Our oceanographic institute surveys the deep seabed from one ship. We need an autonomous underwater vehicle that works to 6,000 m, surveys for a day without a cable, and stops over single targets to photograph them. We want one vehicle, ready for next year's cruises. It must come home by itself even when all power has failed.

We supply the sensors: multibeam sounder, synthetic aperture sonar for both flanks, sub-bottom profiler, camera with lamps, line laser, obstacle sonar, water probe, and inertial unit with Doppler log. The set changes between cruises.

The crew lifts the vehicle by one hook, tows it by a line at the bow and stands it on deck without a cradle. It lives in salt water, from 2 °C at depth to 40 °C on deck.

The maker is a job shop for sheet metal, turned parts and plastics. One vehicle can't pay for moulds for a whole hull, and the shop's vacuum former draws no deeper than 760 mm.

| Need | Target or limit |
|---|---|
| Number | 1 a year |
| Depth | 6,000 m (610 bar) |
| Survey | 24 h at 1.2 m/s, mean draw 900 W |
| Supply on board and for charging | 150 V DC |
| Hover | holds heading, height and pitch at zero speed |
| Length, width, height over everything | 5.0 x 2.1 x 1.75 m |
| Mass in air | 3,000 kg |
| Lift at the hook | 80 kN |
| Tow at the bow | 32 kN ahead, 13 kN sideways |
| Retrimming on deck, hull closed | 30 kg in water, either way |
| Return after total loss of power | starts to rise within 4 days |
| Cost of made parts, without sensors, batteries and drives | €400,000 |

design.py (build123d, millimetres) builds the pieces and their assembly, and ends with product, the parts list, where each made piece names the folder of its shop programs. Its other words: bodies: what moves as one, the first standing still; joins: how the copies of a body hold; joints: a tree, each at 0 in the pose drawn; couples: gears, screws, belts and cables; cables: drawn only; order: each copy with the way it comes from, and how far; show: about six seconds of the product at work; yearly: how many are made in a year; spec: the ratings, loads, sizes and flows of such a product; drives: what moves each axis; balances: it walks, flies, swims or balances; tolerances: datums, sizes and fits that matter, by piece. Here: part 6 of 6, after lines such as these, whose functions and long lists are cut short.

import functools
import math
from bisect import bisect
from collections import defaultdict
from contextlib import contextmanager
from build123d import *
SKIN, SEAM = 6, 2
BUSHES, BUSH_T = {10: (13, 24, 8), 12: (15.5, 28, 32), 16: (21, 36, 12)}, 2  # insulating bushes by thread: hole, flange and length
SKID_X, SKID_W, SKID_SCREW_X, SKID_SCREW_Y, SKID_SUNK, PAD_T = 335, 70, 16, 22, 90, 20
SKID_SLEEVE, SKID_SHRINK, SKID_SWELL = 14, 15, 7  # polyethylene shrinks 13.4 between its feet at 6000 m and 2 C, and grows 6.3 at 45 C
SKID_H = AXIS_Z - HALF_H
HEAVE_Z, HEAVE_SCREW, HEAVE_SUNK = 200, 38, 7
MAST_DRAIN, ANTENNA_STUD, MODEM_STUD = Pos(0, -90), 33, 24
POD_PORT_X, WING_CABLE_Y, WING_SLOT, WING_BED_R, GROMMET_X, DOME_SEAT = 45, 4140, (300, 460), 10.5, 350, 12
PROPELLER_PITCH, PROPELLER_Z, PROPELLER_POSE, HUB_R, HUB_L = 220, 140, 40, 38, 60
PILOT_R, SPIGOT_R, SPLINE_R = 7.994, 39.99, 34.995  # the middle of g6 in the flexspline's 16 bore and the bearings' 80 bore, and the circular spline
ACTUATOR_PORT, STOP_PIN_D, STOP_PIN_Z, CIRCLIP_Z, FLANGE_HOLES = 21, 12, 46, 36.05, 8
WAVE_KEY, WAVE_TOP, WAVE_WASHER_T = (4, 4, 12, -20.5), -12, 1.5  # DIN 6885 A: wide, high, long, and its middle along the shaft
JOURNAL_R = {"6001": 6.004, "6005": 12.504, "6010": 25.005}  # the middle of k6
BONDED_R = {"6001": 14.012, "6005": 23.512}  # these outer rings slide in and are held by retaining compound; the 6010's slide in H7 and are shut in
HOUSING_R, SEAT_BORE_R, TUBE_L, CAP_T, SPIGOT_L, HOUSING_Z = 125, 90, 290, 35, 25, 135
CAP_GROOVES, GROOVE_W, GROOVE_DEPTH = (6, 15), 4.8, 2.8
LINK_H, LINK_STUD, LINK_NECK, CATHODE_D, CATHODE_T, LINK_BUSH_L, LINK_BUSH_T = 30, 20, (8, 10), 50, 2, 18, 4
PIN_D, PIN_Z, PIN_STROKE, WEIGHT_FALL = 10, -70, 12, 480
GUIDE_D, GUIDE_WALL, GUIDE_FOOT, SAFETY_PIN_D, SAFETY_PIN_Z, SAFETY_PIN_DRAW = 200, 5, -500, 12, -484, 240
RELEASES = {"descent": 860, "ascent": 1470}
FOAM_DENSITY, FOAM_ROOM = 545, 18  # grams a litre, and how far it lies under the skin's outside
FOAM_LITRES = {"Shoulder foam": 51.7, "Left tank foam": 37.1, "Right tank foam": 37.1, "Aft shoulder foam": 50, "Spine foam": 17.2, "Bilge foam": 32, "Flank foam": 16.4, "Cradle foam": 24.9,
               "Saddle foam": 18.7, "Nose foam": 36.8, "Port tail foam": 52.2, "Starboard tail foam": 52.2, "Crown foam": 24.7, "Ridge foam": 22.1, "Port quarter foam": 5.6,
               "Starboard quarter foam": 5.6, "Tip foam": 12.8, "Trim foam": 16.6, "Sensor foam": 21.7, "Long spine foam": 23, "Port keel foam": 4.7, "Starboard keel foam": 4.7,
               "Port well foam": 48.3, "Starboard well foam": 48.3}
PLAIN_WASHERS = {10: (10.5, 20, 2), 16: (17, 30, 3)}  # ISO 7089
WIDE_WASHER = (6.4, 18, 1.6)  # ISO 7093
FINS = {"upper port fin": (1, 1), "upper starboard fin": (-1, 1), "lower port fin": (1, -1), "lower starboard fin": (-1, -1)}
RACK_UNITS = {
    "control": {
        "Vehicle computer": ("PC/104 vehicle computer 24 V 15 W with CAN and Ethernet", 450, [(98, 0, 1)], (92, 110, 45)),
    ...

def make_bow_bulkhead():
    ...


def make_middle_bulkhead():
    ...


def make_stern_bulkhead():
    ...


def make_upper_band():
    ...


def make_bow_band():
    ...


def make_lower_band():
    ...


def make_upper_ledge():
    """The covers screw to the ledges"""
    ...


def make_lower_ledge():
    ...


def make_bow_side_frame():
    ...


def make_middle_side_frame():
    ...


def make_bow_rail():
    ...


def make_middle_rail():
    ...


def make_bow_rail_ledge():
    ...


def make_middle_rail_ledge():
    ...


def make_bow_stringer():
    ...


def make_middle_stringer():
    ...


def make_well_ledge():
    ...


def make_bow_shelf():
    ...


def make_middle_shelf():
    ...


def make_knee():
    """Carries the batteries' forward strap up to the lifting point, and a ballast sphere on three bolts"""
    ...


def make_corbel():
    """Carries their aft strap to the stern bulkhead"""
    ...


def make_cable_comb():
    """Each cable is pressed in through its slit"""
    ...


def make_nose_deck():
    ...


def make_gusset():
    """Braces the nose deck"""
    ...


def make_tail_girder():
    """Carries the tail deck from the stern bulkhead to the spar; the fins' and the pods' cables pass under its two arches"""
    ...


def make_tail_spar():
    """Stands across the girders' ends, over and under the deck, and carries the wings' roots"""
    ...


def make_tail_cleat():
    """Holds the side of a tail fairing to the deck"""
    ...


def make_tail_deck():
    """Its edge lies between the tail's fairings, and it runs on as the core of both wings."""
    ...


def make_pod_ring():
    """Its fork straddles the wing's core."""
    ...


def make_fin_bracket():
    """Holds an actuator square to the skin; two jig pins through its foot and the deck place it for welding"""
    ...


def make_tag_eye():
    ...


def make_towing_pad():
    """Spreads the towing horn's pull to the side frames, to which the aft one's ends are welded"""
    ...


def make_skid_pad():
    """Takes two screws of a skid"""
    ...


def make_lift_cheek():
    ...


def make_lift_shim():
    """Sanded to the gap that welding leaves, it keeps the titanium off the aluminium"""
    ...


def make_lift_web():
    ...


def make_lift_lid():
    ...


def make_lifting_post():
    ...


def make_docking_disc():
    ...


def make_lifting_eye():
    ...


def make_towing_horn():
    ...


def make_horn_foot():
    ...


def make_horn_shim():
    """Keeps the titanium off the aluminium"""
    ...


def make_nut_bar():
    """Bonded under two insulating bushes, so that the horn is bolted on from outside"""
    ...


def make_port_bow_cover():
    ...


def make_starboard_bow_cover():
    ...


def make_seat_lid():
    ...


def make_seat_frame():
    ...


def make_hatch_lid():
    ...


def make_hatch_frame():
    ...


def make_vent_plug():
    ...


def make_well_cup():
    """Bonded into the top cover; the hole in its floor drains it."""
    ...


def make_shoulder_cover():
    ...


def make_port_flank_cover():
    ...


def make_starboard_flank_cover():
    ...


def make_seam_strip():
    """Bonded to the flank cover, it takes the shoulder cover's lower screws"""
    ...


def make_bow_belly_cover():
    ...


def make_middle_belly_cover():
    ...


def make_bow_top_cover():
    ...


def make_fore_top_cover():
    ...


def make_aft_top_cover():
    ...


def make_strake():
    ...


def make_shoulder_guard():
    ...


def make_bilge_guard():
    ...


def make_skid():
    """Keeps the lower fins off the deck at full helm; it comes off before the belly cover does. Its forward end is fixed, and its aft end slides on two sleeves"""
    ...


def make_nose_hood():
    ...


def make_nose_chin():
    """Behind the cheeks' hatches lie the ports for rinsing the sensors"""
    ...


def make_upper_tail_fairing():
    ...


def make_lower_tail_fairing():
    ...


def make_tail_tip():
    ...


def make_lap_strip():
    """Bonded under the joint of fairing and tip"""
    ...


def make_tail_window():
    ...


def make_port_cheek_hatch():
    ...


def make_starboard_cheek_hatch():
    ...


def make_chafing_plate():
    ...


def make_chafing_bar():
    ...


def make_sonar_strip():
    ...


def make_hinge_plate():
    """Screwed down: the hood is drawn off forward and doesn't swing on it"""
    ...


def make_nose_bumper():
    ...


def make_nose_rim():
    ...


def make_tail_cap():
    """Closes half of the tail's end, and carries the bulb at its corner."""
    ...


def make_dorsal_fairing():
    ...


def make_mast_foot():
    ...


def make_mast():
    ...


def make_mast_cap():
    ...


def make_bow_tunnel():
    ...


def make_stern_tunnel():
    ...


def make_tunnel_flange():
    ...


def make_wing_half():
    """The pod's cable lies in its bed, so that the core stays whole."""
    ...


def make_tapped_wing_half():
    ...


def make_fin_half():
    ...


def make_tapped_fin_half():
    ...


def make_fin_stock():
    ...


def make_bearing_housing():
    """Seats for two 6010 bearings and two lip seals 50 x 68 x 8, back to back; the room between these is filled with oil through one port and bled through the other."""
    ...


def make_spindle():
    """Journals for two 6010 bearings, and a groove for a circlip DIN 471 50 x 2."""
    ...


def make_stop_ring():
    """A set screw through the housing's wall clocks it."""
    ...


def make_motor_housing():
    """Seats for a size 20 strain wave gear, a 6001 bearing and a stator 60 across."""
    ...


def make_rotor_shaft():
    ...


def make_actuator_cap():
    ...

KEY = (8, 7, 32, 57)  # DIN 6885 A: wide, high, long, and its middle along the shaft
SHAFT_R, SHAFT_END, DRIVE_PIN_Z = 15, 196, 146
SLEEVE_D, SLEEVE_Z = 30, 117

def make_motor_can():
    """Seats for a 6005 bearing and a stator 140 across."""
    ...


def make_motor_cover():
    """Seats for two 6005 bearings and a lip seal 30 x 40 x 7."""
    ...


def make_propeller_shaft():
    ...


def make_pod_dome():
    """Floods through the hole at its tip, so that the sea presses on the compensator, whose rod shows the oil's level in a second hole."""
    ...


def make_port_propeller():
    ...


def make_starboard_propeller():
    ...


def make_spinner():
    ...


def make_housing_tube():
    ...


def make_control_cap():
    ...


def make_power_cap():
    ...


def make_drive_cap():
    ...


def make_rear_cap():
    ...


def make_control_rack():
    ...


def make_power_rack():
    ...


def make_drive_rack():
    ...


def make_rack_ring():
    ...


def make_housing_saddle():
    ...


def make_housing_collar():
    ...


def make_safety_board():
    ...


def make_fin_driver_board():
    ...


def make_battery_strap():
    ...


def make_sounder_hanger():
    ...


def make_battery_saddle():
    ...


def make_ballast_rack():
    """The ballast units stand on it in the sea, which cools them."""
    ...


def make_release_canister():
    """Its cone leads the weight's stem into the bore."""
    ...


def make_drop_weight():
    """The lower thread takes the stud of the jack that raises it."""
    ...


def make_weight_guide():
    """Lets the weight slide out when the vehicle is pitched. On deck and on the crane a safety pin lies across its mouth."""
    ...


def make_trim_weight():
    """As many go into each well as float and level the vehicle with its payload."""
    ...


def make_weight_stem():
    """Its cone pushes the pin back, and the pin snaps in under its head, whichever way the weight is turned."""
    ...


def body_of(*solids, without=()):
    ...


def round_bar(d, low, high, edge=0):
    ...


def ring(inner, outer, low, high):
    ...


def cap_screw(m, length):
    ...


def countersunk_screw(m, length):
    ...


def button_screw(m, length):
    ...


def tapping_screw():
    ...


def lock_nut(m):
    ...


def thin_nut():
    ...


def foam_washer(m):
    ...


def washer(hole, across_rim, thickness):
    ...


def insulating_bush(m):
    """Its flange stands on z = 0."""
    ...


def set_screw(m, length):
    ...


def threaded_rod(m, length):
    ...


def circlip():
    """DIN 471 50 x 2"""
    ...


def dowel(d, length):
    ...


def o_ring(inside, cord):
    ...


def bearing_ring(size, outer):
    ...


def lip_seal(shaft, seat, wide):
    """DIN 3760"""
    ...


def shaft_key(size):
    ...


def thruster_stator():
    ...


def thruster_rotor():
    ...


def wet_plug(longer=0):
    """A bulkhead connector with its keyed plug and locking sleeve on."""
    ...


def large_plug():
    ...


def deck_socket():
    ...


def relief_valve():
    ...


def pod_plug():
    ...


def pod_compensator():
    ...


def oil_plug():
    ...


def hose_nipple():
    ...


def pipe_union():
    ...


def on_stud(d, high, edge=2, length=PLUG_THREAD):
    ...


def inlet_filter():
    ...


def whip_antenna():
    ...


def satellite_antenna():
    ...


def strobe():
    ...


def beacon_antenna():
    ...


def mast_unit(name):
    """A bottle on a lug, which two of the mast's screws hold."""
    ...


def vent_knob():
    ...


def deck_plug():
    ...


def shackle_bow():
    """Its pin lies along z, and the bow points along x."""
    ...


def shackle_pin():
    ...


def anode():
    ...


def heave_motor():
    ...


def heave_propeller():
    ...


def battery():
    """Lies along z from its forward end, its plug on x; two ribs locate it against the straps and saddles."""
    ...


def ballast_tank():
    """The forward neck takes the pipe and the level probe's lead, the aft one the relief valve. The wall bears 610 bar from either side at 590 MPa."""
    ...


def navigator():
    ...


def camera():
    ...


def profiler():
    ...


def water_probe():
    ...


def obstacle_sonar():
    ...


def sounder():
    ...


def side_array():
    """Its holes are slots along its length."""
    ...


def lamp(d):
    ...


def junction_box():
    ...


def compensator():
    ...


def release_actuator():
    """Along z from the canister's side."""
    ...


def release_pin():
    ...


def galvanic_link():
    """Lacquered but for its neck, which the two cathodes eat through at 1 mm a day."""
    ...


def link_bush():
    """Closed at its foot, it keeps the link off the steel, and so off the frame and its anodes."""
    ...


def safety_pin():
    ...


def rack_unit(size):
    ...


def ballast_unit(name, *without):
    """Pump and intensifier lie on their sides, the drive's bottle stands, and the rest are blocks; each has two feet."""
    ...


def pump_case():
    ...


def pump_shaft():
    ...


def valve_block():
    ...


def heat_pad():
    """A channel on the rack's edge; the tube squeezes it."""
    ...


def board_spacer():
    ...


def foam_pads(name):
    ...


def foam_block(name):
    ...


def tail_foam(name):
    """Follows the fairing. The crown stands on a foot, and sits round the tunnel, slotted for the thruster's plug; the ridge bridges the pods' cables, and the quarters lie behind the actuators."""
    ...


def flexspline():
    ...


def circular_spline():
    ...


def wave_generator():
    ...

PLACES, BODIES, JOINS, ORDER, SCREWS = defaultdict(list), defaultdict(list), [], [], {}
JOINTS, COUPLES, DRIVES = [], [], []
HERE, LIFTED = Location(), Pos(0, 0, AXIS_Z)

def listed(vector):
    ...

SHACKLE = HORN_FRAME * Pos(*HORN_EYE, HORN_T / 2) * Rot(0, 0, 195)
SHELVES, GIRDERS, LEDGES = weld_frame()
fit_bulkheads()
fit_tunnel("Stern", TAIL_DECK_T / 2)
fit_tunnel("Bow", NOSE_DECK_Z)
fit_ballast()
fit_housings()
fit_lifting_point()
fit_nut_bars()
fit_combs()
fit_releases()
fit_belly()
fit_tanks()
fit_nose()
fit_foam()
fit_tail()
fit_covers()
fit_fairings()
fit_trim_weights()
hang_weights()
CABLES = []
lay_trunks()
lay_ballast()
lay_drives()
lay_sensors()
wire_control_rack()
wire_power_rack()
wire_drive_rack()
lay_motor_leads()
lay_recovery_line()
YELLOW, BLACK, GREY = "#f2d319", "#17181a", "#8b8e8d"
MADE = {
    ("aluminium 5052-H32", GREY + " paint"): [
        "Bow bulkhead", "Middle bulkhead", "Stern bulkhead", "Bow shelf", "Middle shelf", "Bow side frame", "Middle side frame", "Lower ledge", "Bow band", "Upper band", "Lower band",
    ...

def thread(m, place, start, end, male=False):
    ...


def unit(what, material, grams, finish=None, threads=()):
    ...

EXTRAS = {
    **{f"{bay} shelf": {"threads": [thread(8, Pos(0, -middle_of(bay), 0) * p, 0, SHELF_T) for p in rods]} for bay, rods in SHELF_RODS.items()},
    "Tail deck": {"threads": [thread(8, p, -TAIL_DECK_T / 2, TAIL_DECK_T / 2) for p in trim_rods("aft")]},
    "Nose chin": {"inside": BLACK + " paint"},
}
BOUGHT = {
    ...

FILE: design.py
    **{name: unit(f"syntactic foam buoyancy module, glass microspheres in epoxy, {FOAM_DENSITY} kg/m3, 6000 m", "resin", round(litres * FOAM_DENSITY, -2), YELLOW + " paint",
                  [thread(6, pad, -SKIN, -20) for pad in foam_pads(name)]) for name, litres in FOAM_LITRES.items()},
    **{name: unit(what, "aluminium", grams) for units in RACK_UNITS.values() for name, (what, grams, _, _) in units.items()},
}


def fits(band, radius, *heights):
    return [{"at": [0, radius, z], "size": band, "ra": 0.8} for z in heights]


# Journals, spigots and bonded seats are drawn at the middle of their fits, and other seats and grooves at one limit
SEAL_FITS = fits("js7", SEAT_BORE_R - 0.03, sum(CAP_GROOVES) / 2) + fits("h9", SEAT_BORE_R - GROOVE_DEPTH, *CAP_GROOVES)
FITS = {
    "Spindle": fits("js6", JOURNAL_R["6010"], 28, 70) + fits("js6", PILOT_R, 3) + fits("h9", 24.98, 92),
    "Rotor shaft": fits("js6", JOURNAL_R["6001"], -88, -41) + fits("h6", 5.99, -20) + fits("h7", 7, -65),
    "Propeller shaft": fits("js6", JOURNAL_R["6005"], 16, 105) + fits("h7", SHAFT_R, 57) + fits("h9", 12.49, 133),
    "Bearing housing": fits("H6", 40, 28) + fits("H8", 34, 96),
    "Motor housing": fits("JS6", BONDED_R["6001"], -41) + fits("H7", 30, -65) + fits("H6", 35, -24) + fits("js6", SPIGOT_R, 14) + fits("h9", 38, 7.8),
    "Actuator cap": fits("JS6", BONDED_R["6001"], -88) + fits("js7", 29.97, -86.5) + fits("h9", 28, -90.2),
    "Motor can": fits("JS6", BONDED_R["6005"], 16) + fits("H7", 70, 57),
    "Motor cover": fits("JS6", BONDED_R["6005"], 105) + fits("H8", 20, 133) + fits("js7", 69.96, 103) + fits("h9", 68, 99.3),
    "Stop ring": fits("h8", 39.95, 58),
    "Housing tube": fits("H7", SEAT_BORE_R, SPIGOT_L / 2, TUBE_L - SPIGOT_L / 2),
    **dict.fromkeys(("Control cap", "Power cap", "Drive cap", "Rear cap"), SEAL_FITS),
}
HORN_EYE_AT = listed((LIFTED * SHACKLE).position)


def copies(name, piece):
    return [place * piece for place in PLACES[name]]


if __name__ == "__main__":
    assembly = Compound(children=[
        *copies("Middle bulkhead", make_middle_bulkhead()),  # Middle bulkhead
        *copies("Bow shelf", make_bow_shelf()),  # Bow shelf
        *copies("Middle shelf", make_middle_shelf()),  # Middle shelf
        *copies("Bow side frame", make_bow_side_frame()),  # Bow side frame
        *copies("Middle side frame", make_middle_side_frame()),  # Middle side frame
        *copies("Bow bulkhead", make_bow_bulkhead()),  # Bow bulkhead

        *copies("Stern bulkhead", make_stern_bulkhead()),  # Stern bulkhead
        *copies("Knee", make_knee()),  # Knee
        *copies("Corbel", make_corbel()),  # Corbel
        *copies("Towing pad", make_towing_pad()),  # Towing pad
        *copies("Skid pad", make_skid_pad()),  # Skid pad
        *copies("Upper ledge", make_upper_ledge()),  # Upper ledge
        *copies("Bow band", make_bow_band()),  # Bow band
        *copies("Lower ledge", make_lower_ledge()),  # Lower ledge
        *copies("Lower band", make_lower_band()),  # Lower band
        *copies("Upper band", make_upper_band()),  # Upper band
        *copies("Bow rail ledge", make_bow_rail_ledge()),  # Bow rail ledge
        *copies("Bow rail", make_bow_rail()),  # Bow rail
        *copies("Bow stringer", make_bow_stringer()),  # Bow stringer
        *copies("Middle rail ledge", make_middle_rail_ledge()),  # Middle rail ledge
        *copies("Middle rail", make_middle_rail()),  # Middle rail
        *copies("Middle stringer", make_middle_stringer()),  # Middle stringer
        *copies("Well ledge", make_well_ledge()),  # Well ledge
        *copies("Tag eye", make_tag_eye()),  # Tag eye
        *copies("Nose deck", make_nose_deck()),  # Nose deck
        *copies("Tail deck", make_tail_deck()),  # Tail deck
        *copies("Gusset", make_gusset()),  # Gusset
        *copies("Tail girder", make_tail_girder()),  # Tail girder
        *copies("Tail spar", make_tail_spar()),  # Tail spar
        *copies("Tail cleat", make_tail_cleat()),  # Tail cleat
        *copies("Fin bracket", make_fin_bracket()),  # Fin bracket
        *copies("Pod ring", make_pod_ring()),  # Pod ring
        *copies("Stern tunnel", make_stern_tunnel()),  # Stern tunnel
        *copies("Tunnel flange", make_tunnel_flange()),  # Tunnel flange
        *copies("Bow tunnel", make_bow_tunnel()),  # Bow tunnel
        *copies("Housing saddle", make_housing_saddle()),  # Housing saddle
        *copies("Battery saddle", make_battery_saddle()),  # Battery saddle
        *copies("Control cap", make_control_cap()),  # Control cap
        *copies("Power cap", make_power_cap()),  # Power cap
        *copies("Drive cap", make_drive_cap()),  # Drive cap
        *copies("Control rack", make_control_rack()),  # Control rack
        *copies("Safety board", make_safety_board()),  # Safety board
        *copies("Rack ring", make_rack_ring()),  # Rack ring
        *copies("Housing tube", make_housing_tube()),  # Housing tube
        *copies("Rear cap", make_rear_cap()),  # Rear cap
        *copies("Ballast rack", make_ballast_rack()),  # Ballast rack
        *copies("Power rack", make_power_rack()),  # Power rack
        *copies("Drive rack", make_drive_rack()),  # Drive rack
        *copies("Fin driver board", make_fin_driver_board()),  # Fin driver board
        *copies("Housing collar", make_housing_collar()),  # Housing collar
        *copies("Lift lid", make_lift_lid()),  # Lift lid
        *copies("Lift web", make_lift_web()),  # Lift web
        *copies("Lift cheek", make_lift_cheek()),  # Lift cheek
        *copies("Lifting post", make_lifting_post()),  # Lifting post
        *copies("Docking disc", make_docking_disc()),  # Docking disc
        *copies("Lifting eye", make_lifting_eye()),  # Lifting eye
        *copies("Lift shim", make_lift_shim()),  # Lift shim
        *copies("Nut bar", make_nut_bar()),  # Nut bar
        *copies("Cable comb", make_cable_comb()),  # Cable comb
        *copies("Release canister", make_release_canister()),  # Release canister
        *copies("Drop weight", make_drop_weight()),  # Drop weight
        *copies("Weight stem", make_weight_stem()),  # Weight stem
        *copies("Battery strap", make_battery_strap()),  # Battery strap
        *copies("Sounder hanger", make_sounder_hanger()),  # Sounder hanger
        *copies("Trim weight", make_trim_weight()),  # Trim weight
        *copies("Bearing housing", make_bearing_housing()),  # Bearing housing
        *copies("Spindle", make_spindle()),  # Spindle
        *copies("Stop ring", make_stop_ring()),  # Stop ring
        *copies("Motor housing", make_motor_housing()),  # Motor housing
        *copies("Rotor shaft", make_rotor_shaft()),  # Rotor shaft
        *copies("Actuator cap", make_actuator_cap()),  # Actuator cap
        *copies("Upper tail fairing", make_upper_tail_fairing()),  # Upper tail fairing
        *copies("Tail tip", make_tail_tip()),  # Tail tip
        *copies("Lap strip", make_lap_strip()),  # Lap strip
        *copies("Tail window", make_tail_window()),  # Tail window
        *copies("Lower tail fairing", make_lower_tail_fairing()),  # Lower tail fairing
        *copies("Tail cap", make_tail_cap()),  # Tail cap
        *copies("Tapped wing half", make_tapped_wing_half()),  # Tapped wing half
        *copies("Wing half", make_wing_half()),  # Wing half
        *copies("Pod dome", make_pod_dome()),  # Pod dome
        *copies("Motor can", make_motor_can()),  # Motor can
        *copies("Propeller shaft", make_propeller_shaft()),  # Propeller shaft
        *copies("Motor cover", make_motor_cover()),  # Motor cover
        *copies("Port propeller", make_port_propeller()),  # Port propeller
        *copies("Spinner", make_spinner()),  # Spinner
        *copies("Starboard propeller", make_starboard_propeller()),  # Starboard propeller
        *copies("Fin stock", make_fin_stock()),  # Fin stock
        *copies("Tapped fin half", make_tapped_fin_half()),  # Tapped fin half
        *copies("Fin half", make_fin_half()),  # Fin half
        *copies("Bow belly cover", make_bow_belly_cover()),  # Bow belly cover
        *copies("Weight guide", make_weight_guide()),  # Weight guide
        *copies("Strake", make_strake()),  # Strake
        *copies("Middle belly cover", make_middle_belly_cover()),  # Middle belly cover
        *copies("Port bow cover", make_port_bow_cover()),  # Port bow cover
        *copies("Vent plug", make_vent_plug()),  # Vent plug
        *copies("Seat frame", make_seat_frame()),  # Seat frame
        *copies("Seat lid", make_seat_lid()),  # Seat lid
        *copies("Port flank cover", make_port_flank_cover()),  # Port flank cover
        *copies("Seam strip", make_seam_strip()),  # Seam strip
        *copies("Hatch frame", make_hatch_frame()),  # Hatch frame
        *copies("Hatch lid", make_hatch_lid()),  # Hatch lid
        *copies("Shoulder cover", make_shoulder_cover()),  # Shoulder cover
        *copies("Shoulder guard", make_shoulder_guard()),  # Shoulder guard
        *copies("Bilge guard", make_bilge_guard()),  # Bilge guard
        *copies("Starboard bow cover", make_starboard_bow_cover()),  # Starboard bow cover
        *copies("Starboard flank cover", make_starboard_flank_cover()),  # Starboard flank cover
        *copies("Fore top cover", make_fore_top_cover()),  # Fore top cover
        *copies("Aft top cover", make_aft_top_cover()),  # Aft top cover
        *copies("Bow top cover", make_bow_top_cover()),  # Bow top cover
        *copies("Well cup", make_well_cup()),  # Well cup
        *copies("Mast foot", make_mast_foot()),  # Mast foot
        *copies("Mast", make_mast()),  # Mast
        *copies("Dorsal fairing", make_dorsal_fairing()),  # Dorsal fairing
        *copies("Mast cap", make_mast_cap()),  # Mast cap
        *copies("Nose bumper", make_nose_bumper()),  # Nose bumper
        *copies("Nose rim", make_nose_rim()),  # Nose rim
        *copies("Nose hood", make_nose_hood()),  # Nose hood
        *copies("Hinge plate", make_hinge_plate()),  # Hinge plate
        *copies("Chafing plate", make_chafing_plate()),  # Chafing plate
        *copies("Chafing bar", make_chafing_bar()),  # Chafing bar
        *copies("Sonar strip", make_sonar_strip()),  # Sonar strip
        *copies("Nose chin", make_nose_chin()),  # Nose chin
        *copies("Port cheek hatch", make_port_cheek_hatch()),  # Port cheek hatch
        *copies("Starboard cheek hatch", make_starboard_cheek_hatch()),  # Starboard cheek hatch
        *copies("Towing horn", make_towing_horn()),  # Towing horn
        *copies("Horn foot", make_horn_foot()),  # Horn foot
        *copies("Horn shim", make_horn_shim()),  # Horn shim
        *copies("Skid", make_skid()),  # Skid
        *copies("Junction box", junction_box()),  # Junction box
        *copies("Anode", anode()),  # Anode
        *copies("Heave thruster", heave_motor()),  # Heave thruster
        *copies("Heave propeller", heave_propeller()),  # Heave propeller
        *copies("Heave connector", wet_plug(HEAVE_SUNK)),  # Heave connector
        *copies("Housing O-ring", o_ring(174, 3.53)),  # Housing O-ring
        *copies("Leak probe", body_of(round_bar(16, 0, 6, 1))),  # Leak probe
        *copies("Vehicle computer", rack_unit(RACK_UNITS["control"]["Vehicle computer"][3])),  # Vehicle computer
        *copies("Payload computer", rack_unit(RACK_UNITS["control"]["Payload computer"][3])),  # Payload computer
        *copies("Ethernet switch", rack_unit(RACK_UNITS["control"]["Ethernet switch"][3])),  # Ethernet switch
        *copies("Emergency cell", rack_unit(RACK_UNITS["control"]["Emergency cell"][3])),  # Emergency cell
        *copies("Board spacer", board_spacer()),  # Board spacer
        *copies("Heat pad", heat_pad()),  # Heat pad
        *copies("Connector", wet_plug()),  # Connector
        *copies("Large connector", large_plug()),  # Large connector
        *copies("Relief valve", relief_valve()),  # Relief valve
        *copies("Depth gauge", on_stud(30, 55)),  # Depth gauge
        *copies("Pump drive", ballast_unit("Pump drive")),  # Pump drive
        *copies("Valve block", valve_block()),  # Valve block
        *copies("Intensifier", ballast_unit("Intensifier")),  # Intensifier
        *copies("Oil reservoir", ballast_unit("Oil reservoir")),  # Oil reservoir
        *copies("Ballast pump", pump_case()),  # Ballast pump
        *copies("Ballast pump shaft", pump_shaft()),  # Ballast pump shaft
        *copies("Pipe union", pipe_union()),  # Pipe union
        *copies("Inlet filter", inlet_filter()),  # Inlet filter
        *copies("Main contactor", rack_unit(RACK_UNITS["power"]["Main contactor"][3])),  # Main contactor
        *copies("Fuse block", rack_unit(RACK_UNITS["power"]["Fuse block"][3])),  # Fuse block
        *copies("Insulation monitor", rack_unit(RACK_UNITS["power"]["Insulation monitor"][3])),  # Insulation monitor
        *copies("Distribution block", rack_unit(RACK_UNITS["power"]["Distribution block"][3])),  # Distribution block
        *copies("48 V converter", rack_unit(RACK_UNITS["power"]["48 V converter"][3])),  # 48 V converter
        *copies("24 V converter", rack_unit(RACK_UNITS["power"]["24 V converter"][3])),  # 24 V converter
        *copies("12 V converter", rack_unit(RACK_UNITS["power"]["12 V converter"][3])),  # 12 V converter
        *copies("Thruster drive", rack_unit(RACK_UNITS["drive"]["Thruster drive"][3])),  # Thruster drive
        *copies("Branch fuse block", rack_unit(RACK_UNITS["drive"]["Branch fuse block"][3])),  # Branch fuse block
        *copies("Compensator", compensator()),  # Compensator
        *copies("Deck plug", deck_plug()),  # Deck plug
        *copies("Charging socket", deck_socket()),  # Charging socket
        *copies("Master plug", deck_plug()),  # Master plug
        *copies("Data socket", deck_socket()),  # Data socket
        *copies("Grommet", body_of(ring(9.2, 14, 0, 20))),  # Grommet
        *copies("Release actuator", release_actuator()),  # Release actuator
        *copies("Release pin", release_pin()),  # Release pin
        *copies("Galvanic link", galvanic_link()),  # Galvanic link
        *copies("Link cathode", washer(12.2, CATHODE_D, CATHODE_T)),  # Link cathode
        *copies("Link bush", link_bush()),  # Link bush
        *copies("Safety pin", safety_pin()),  # Safety pin
        *copies("Battery", battery()),  # Battery
        *copies("Ballast tank", ballast_tank()),  # Ballast tank
        *copies("Tank relief valve", relief_valve()),  # Tank relief valve
        *copies("Insulating washer", washer(*BUSHES[10][:2], BUSH_T)),  # Insulating washer
        *copies("Multibeam sounder", sounder()),  # Multibeam sounder
        *copies("Navigator", navigator()),  # Navigator
        *copies("Camera", camera()),  # Camera
        *copies("Sub-bottom profiler", profiler()),  # Sub-bottom profiler
        *copies("Water probe", water_probe()),  # Water probe
        *copies("Lamp", lamp(70)),  # Lamp
        *copies("Laser profiler", lamp(50)),  # Laser profiler
        *copies("Obstacle sonar", obstacle_sonar()),  # Obstacle sonar
        *copies("Bilge foam", foam_block("Bilge foam")),  # Bilge foam
        *copies("Rod M8x445", threaded_rod(8, 445)),  # Rod M8x445
        *copies("Rod M8x465", threaded_rod(8, 465)),  # Rod M8x465
        *copies("Foam washer M8", foam_washer(8)),  # Foam washer M8
        *copies("Lock nut M8", lock_nut(8)),  # Lock nut M8
        *copies("Thin nut M8", thin_nut()),  # Thin nut M8
        *copies("Flank foam", foam_block("Flank foam")),  # Flank foam
        *copies("Cradle foam", foam_block("Cradle foam")),  # Cradle foam
        *copies("Rod M8x390", threaded_rod(8, 390)),  # Rod M8x390
        *copies("Nose foam", foam_block("Nose foam")),  # Nose foam
        *copies("Rod M12x412", threaded_rod(12, 412)),  # Rod M12x412
        *copies("Foam washer M12", foam_washer(12)),  # Foam washer M12
        *copies("Lock nut M12", lock_nut(12)),  # Lock nut M12
        *copies("Spine foam", foam_block("Spine foam")),  # Spine foam
        *copies("Shoulder foam", foam_block("Shoulder foam")),  # Shoulder foam
        *copies("Left tank foam", foam_block("Left tank foam")),  # Left tank foam
        *copies("Right tank foam", foam_block("Right tank foam")),  # Right tank foam
        *copies("Aft shoulder foam", foam_block("Aft shoulder foam")),  # Aft shoulder foam
        *copies("Saddle foam", foam_block("Saddle foam")),  # Saddle foam
        *copies("Trim foam", foam_block("Trim foam")),  # Trim foam
        *copies("Sensor foam", foam_block("Sensor foam")),  # Sensor foam
        *copies("Long spine foam", foam_block("Long spine foam")),  # Long spine foam
        *copies("Rod M12x1060", threaded_rod(12, 1060)),  # Rod M12x1060
        *copies("Port tail foam", tail_foam("Port tail foam")),  # Port tail foam
        *copies("Starboard tail foam", tail_foam("Starboard tail foam")),  # Starboard tail foam
        *copies("Crown foam", tail_foam("Crown foam")),  # Crown foam
        *copies("Tip foam", tail_foam("Tip foam")),  # Tip foam
        *copies("Ridge foam", tail_foam("Ridge foam")),  # Ridge foam
        *copies("Port keel foam", tail_foam("Port keel foam")),  # Port keel foam
        *copies("Starboard keel foam", tail_foam("Starboard keel foam")),  # Starboard keel foam
        *copies("Port well foam", tail_foam("Port well foam")),  # Port well foam
        *copies("Starboard well foam", tail_foam("Starboard well foam")),  # Starboard well foam
        *copies("Port quarter foam", tail_foam("Port quarter foam")),  # Port quarter foam
        *copies("Starboard quarter foam", tail_foam("Starboard quarter foam")),  # Starboard quarter foam
        *copies("Rod M12x830", threaded_rod(12, 830)),  # Rod M12x830
        *copies("Rod M12x610", threaded_rod(12, 610)),  # Rod M12x610
        *copies("Bearing 6010 outer ring", bearing_ring("6010", outer=True)),  # Bearing 6010 outer ring
        *copies("Bearing 6010 inner ring", bearing_ring("6010", outer=False)),  # Bearing 6010 inner ring
        *copies("Circlip", circlip()),  # Circlip
        *copies("Stop pin", dowel(STOP_PIN_D, 28)),  # Stop pin
        *copies("Encoder ring", body_of(ring(40.04, 54, 6, 14))),  # Encoder ring
        *copies("Flexspline", flexspline()),  # Flexspline
        *copies("Stock seal", lip_seal(50, 68, 8)),  # Stock seal
        *copies("Motor housing O-ring", o_ring(76, 2.5)),  # Motor housing O-ring
        *copies("Bearing 6001 outer ring", bearing_ring("6001", outer=True)),  # Bearing 6001 outer ring
        *copies("Bearing 6001 inner ring", bearing_ring("6001", outer=False)),  # Bearing 6001 inner ring
        *copies("Fin motor rotor", body_of(ring(14.04, 34, -77, -52))),  # Fin motor rotor
        *copies("Fin motor stator", body_of(ring(35, 59.96, -77, -52))),  # Fin motor stator
        *copies("Wave generator", wave_generator()),  # Wave generator
        *copies("Wave generator key", shaft_key(WAVE_KEY)),  # Wave generator key
        *copies("Wave generator spacer", washer(12.1, 16, 9)),  # Wave generator spacer
        *copies("End washer", washer(4.3, 16, WAVE_WASHER_T)),  # End washer
        *copies("Set screw, thread lock", set_screw(8, 16)),  # Set screw, thread lock
        *copies("Port screw, thread seal", set_screw(6, 8)),  # Port screw, thread seal
        *copies("Circular spline", circular_spline()),  # Circular spline
        *copies("Encoder head", body_of(ring(56, 69.96, 6, 12))),  # Encoder head
        *copies("Actuator cap O-ring", o_ring(56, 2.5)),  # Actuator cap O-ring
        *copies("Hose nipple", hose_nipple()),  # Hose nipple
        *copies("Shim", washer(6.2, WIDE_WASHER[1], 0.5)),  # Shim
        *copies("Spacer sleeve", body_of(ring(8.4, 12, -DOME_SEAT, 0))),  # Spacer sleeve
        *copies("Skid sleeve", body_of(ring(10.5, SKID_SLEEVE, SKID_SUNK - SKID_H, 0))),  # Skid sleeve
        *copies("Thruster stator", thruster_stator()),  # Thruster stator
        *copies("Rotor key", shaft_key(KEY)),  # Rotor key
        *copies("Thruster rotor", thruster_rotor()),  # Thruster rotor
        *copies("Bearing 6005 outer ring", bearing_ring("6005", outer=True)),  # Bearing 6005 outer ring
        *copies("Bearing 6005 inner ring", bearing_ring("6005", outer=False)),  # Bearing 6005 inner ring
        *copies("Shaft seal", lip_seal(SLEEVE_D, 40, 7)),  # Shaft seal
        *copies("Motor cover O-ring", o_ring(136, 2.5)),  # Motor cover O-ring
        *copies("Drive pin", dowel(6, 50)),  # Drive pin
        *copies("Tapping screw", tapping_screw()),  # Tapping screw
        *copies("Spinner screw, thread lock", countersunk_screw(10, 50)),  # Spinner screw, thread lock
        *copies("Pod connector", pod_plug()),  # Pod connector
        *copies("Pod compensator", pod_compensator()),  # Pod compensator
        *copies("Oil plug", oil_plug()),  # Oil plug
        *copies("Seal sleeve", washer(25.04, SLEEVE_D, PROPELLER_Z - SLEEVE_Z)),  # Seal sleeve
        *copies("Side array", side_array()),  # Side array
        *copies("Acoustic modem", on_stud(70, 110, 12, MODEM_STUD)),  # Acoustic modem
        *copies("Lock nut M6", lock_nut(6)),  # Lock nut M6
        *copies("Lock nut M10", lock_nut(10)),  # Lock nut M10
        *copies("Lock nut M16", lock_nut(16)),  # Lock nut M16
        *copies("Washer M10", washer(*PLAIN_WASHERS[10])),  # Washer M10
        *copies("Washer M16", washer(*PLAIN_WASHERS[16])),  # Washer M16
        *copies("Wide washer", washer(*WIDE_WASHER)),  # Wide washer
        *copies("Insulating bush M10", insulating_bush(10)),  # Insulating bush M10
        *copies("Insulating bush M12", insulating_bush(12)),  # Insulating bush M12
        *copies("Insulating bush M16", insulating_bush(16)),  # Insulating bush M16
        *copies("Radio antenna", whip_antenna()),  # Radio antenna
        *copies("Satellite antenna", satellite_antenna()),  # Satellite antenna
        *copies("Strobe", strobe()),  # Strobe
        *copies("Beacon antenna", beacon_antenna()),  # Beacon antenna
        *copies("Radio unit", mast_unit("Radio unit")),  # Radio unit
        *copies("Beacon unit", mast_unit("Beacon unit")),  # Beacon unit
        *copies("Vent knob", vent_knob()),  # Vent knob
        *copies("Shackle bow", shackle_bow()),  # Shackle bow
        *copies("Shackle pin", shackle_pin()),  # Shackle pin
        *copies("Button screw M3x6", button_screw(3, 6)),  # Button screw M3x6
        *copies("Button screw M3x10", button_screw(3, 10)),  # Button screw M3x10
        *copies("Button screw M6x16", button_screw(6, 16)),  # Button screw M6x16
        *copies("Button screw M6x20", button_screw(6, 20)),  # Button screw M6x20
        *copies("Cap screw M3x20, thread lock", cap_screw(3, 20)),  # Cap screw M3x20, thread lock
        *copies("Cap screw M4x8", cap_screw(4, 8)),  # Cap screw M4x8
        *copies("Cap screw M4x10, thread lock", cap_screw(4, 10)),  # Cap screw M4x10, thread lock
        *copies("Cap screw M5x12", cap_screw(5, 12)),  # Cap screw M5x12
        *copies("Cap screw M5x12, thread lock", cap_screw(5, 12)),  # Cap screw M5x12, thread lock
        *copies("Cap screw M5x120", cap_screw(5, 120)),  # Cap screw M5x120
        *copies("Cap screw M6x16", cap_screw(6, 16)),  # Cap screw M6x16
        *copies("Cap screw M6x16, thread lock", cap_screw(6, 16)),  # Cap screw M6x16, thread lock
        *copies("Cap screw M6x18", cap_screw(6, 18)),  # Cap screw M6x18
        *copies("Cap screw M6x20", cap_screw(6, 20)),  # Cap screw M6x20
        *copies("Cap screw M6x20, thread lock", cap_screw(6, 20)),  # Cap screw M6x20, thread lock
        *copies("Cap screw M6x22, thread lock", cap_screw(6, 22)),  # Cap screw M6x22, thread lock
        *copies("Cap screw M6x30", cap_screw(6, 30)),  # Cap screw M6x30
        *copies("Cap screw M6x35", cap_screw(6, 35)),  # Cap screw M6x35
        *copies("Cap screw M6x65", cap_screw(6, 65)),  # Cap screw M6x65
        *copies("Cap screw M6x80", cap_screw(6, 80)),  # Cap screw M6x80
        *copies("Cap screw M8x14", cap_screw(8, 14)),  # Cap screw M8x14
        *copies("Cap screw M8x20", cap_screw(8, 20)),  # Cap screw M8x20
        *copies("Cap screw M8x22", cap_screw(8, 22)),  # Cap screw M8x22
        *copies("Cap screw M8x25", cap_screw(8, 25)),  # Cap screw M8x25
        *copies("Cap screw M8x35", cap_screw(8, 35)),  # Cap screw M8x35
        *copies("Cap screw M8x40, thread lock", cap_screw(8, 40)),  # Cap screw M8x40, thread lock
        *copies("Cap screw M8x50", cap_screw(8, 50)),  # Cap screw M8x50
        *copies("Cap screw M10x30", cap_screw(10, 30)),  # Cap screw M10x30
        *copies("Cap screw M10x35", cap_screw(10, 35)),  # Cap screw M10x35
        *copies("Cap screw M10x45", cap_screw(10, 45)),  # Cap screw M10x45
        *copies("Cap screw M10x80, thread lock", cap_screw(10, 80)),  # Cap screw M10x80, thread lock
        *copies("Cap screw M12x70, thread lock", cap_screw(12, 70)),  # Cap screw M12x70, thread lock
        *copies("Cap screw M16x40, thread lock", cap_screw(16, 40)),  # Cap screw M16x40, thread lock
        *copies("Cap screw M16x60", cap_screw(16, 60)),  # Cap screw M16x60
        *copies("Countersunk screw M6x18", countersunk_screw(6, 18)),  # Countersunk screw M6x18
    ])

product = {
    "name": "Deep-sea autonomous underwater vehicle",
    "yearly": 1,
    "balances": True,  # it swims; on deck it stands on its skids
    "pieces": {
        **{name: {"folder": name.lower().replace(" ", "_"), "material": material, "finish": finish, **EXTRAS.get(name, {})} for (material, finish), names in MADE.items() for name in names},
        **BOUGHT,
    },
    "bodies": {"frame": ["Middle bulkhead-1"], **BODIES},
    "joins": JOINS,
    "joints": JOINTS,
    "couples": COUPLES,
    "drives": DRIVES,
    # Rails, all from the power housing. Each battery has its own contactor, which the master plug closes and the safety board trips on a leak: with the plug out, no cable is live.
    # Ahead of the main contactor lie the charging socket, which diodes keep dead from inside, and three converters, which feed the distribution block. 48 V 12 A: sonars and lamps.
    # 24 V 20 A: computers, safety board, navigator, camera, modem and valves, and through the contactor's second pole the fin drivers. 12 V 8 A: switch, probe, laser, radio unit and depth gauge.
    # Main thrusters (11 A, 20 peak) and heave thrusters (7 A, 12 peak): a 25 A branch fuse and a thruster drive each, by one cable with phases and Hall leads from the drive housing.
    # Fin motors (1.1 A, 2.4 peak) and their encoders: a fin driver board each, by one cable from the drive housing.
    # Ballast pump (13 A): a 16 A fuse and the pump drive on its rack, which also works the valves and reads the tanks' level probes.
    # Sensors and lamps: the two junction boxes, each with a power trunk and a signal trunk. Radio unit and modem: the control housing. Beacon, strobe and modem have cells of their own.
    # Releases (0.8 A) and their potentiometers: the safety board, from the 24 V or the emergency cell, by way of the junction boxes. If both are dead, the galvanic links let the weights go.
    # The master plug and the deck plug each have a cable of their own to the control housing, and each output of the safety board has its own fuse: the cell fires both releases with the power housing flooded.
    # Stop: the deck plug lies in the circuit of the main contactor's coil and of both releases. There are no brakes or fans.
    # But for the stators' phases and the 150 V mains inside the housings, each cable is drawn as one round cord that holds all its cores, out and back
    "cables": CABLES,
    "order": ORDER,
    "show": [
        {"move": {f"{name} safety pin": SAFETY_PIN_DRAW for name in RELEASES}, "seconds": 0.5},
        {"move": {"port propeller": -1080, "starboard propeller": 1080, **{fin: 25 * side * up for fin, (side, up) in FINS.items()}}, "seconds": 1.5},
        {"move": {"port propeller": -2160, "starboard propeller": 2160, **{fin: -25 * side for fin, (side, up) in FINS.items()}}, "seconds": 1.5},
        {"move": {"bow heave propeller": 1440, "stern heave propeller": -1440, "ballast pump": 1440, **{fin: 0 for fin in FINS}}, "seconds": 1.5},
        {"move": {f"{name} release": PIN_STROKE for name in RELEASES}, "seconds": 0.7},
        {"move": {f"{name} weight": WEIGHT_FALL for name in RELEASES}, "seconds": 0.8},
    ],
    "tolerances": {name: {"general": "ISO 2768-mK", "features": features} for name, features in FITS.items()},
    # The hull floods; "ip" holds for the housings and the oil-filled units, and "watts" is the mean draw on a survey
    "spec": {"size": [4500, None, None], "grams": 2700000, "volts": 150, "watts": 900, "run_hours": 24, "ip": 68, "depth_m": 6000,
             "loads": [{"on": "Lifting eye-1", "newtons": 80000, "way": [0, 0, 1]}, {"on": "Towing horn-1", "newtons": 32000, "way": [0, -1, 0], "at": HORN_EYE_AT},
                       {"on": "Towing horn-1", "newtons": 13000, "way": [1, 0, 0], "at": HORN_EYE_AT}]},
}
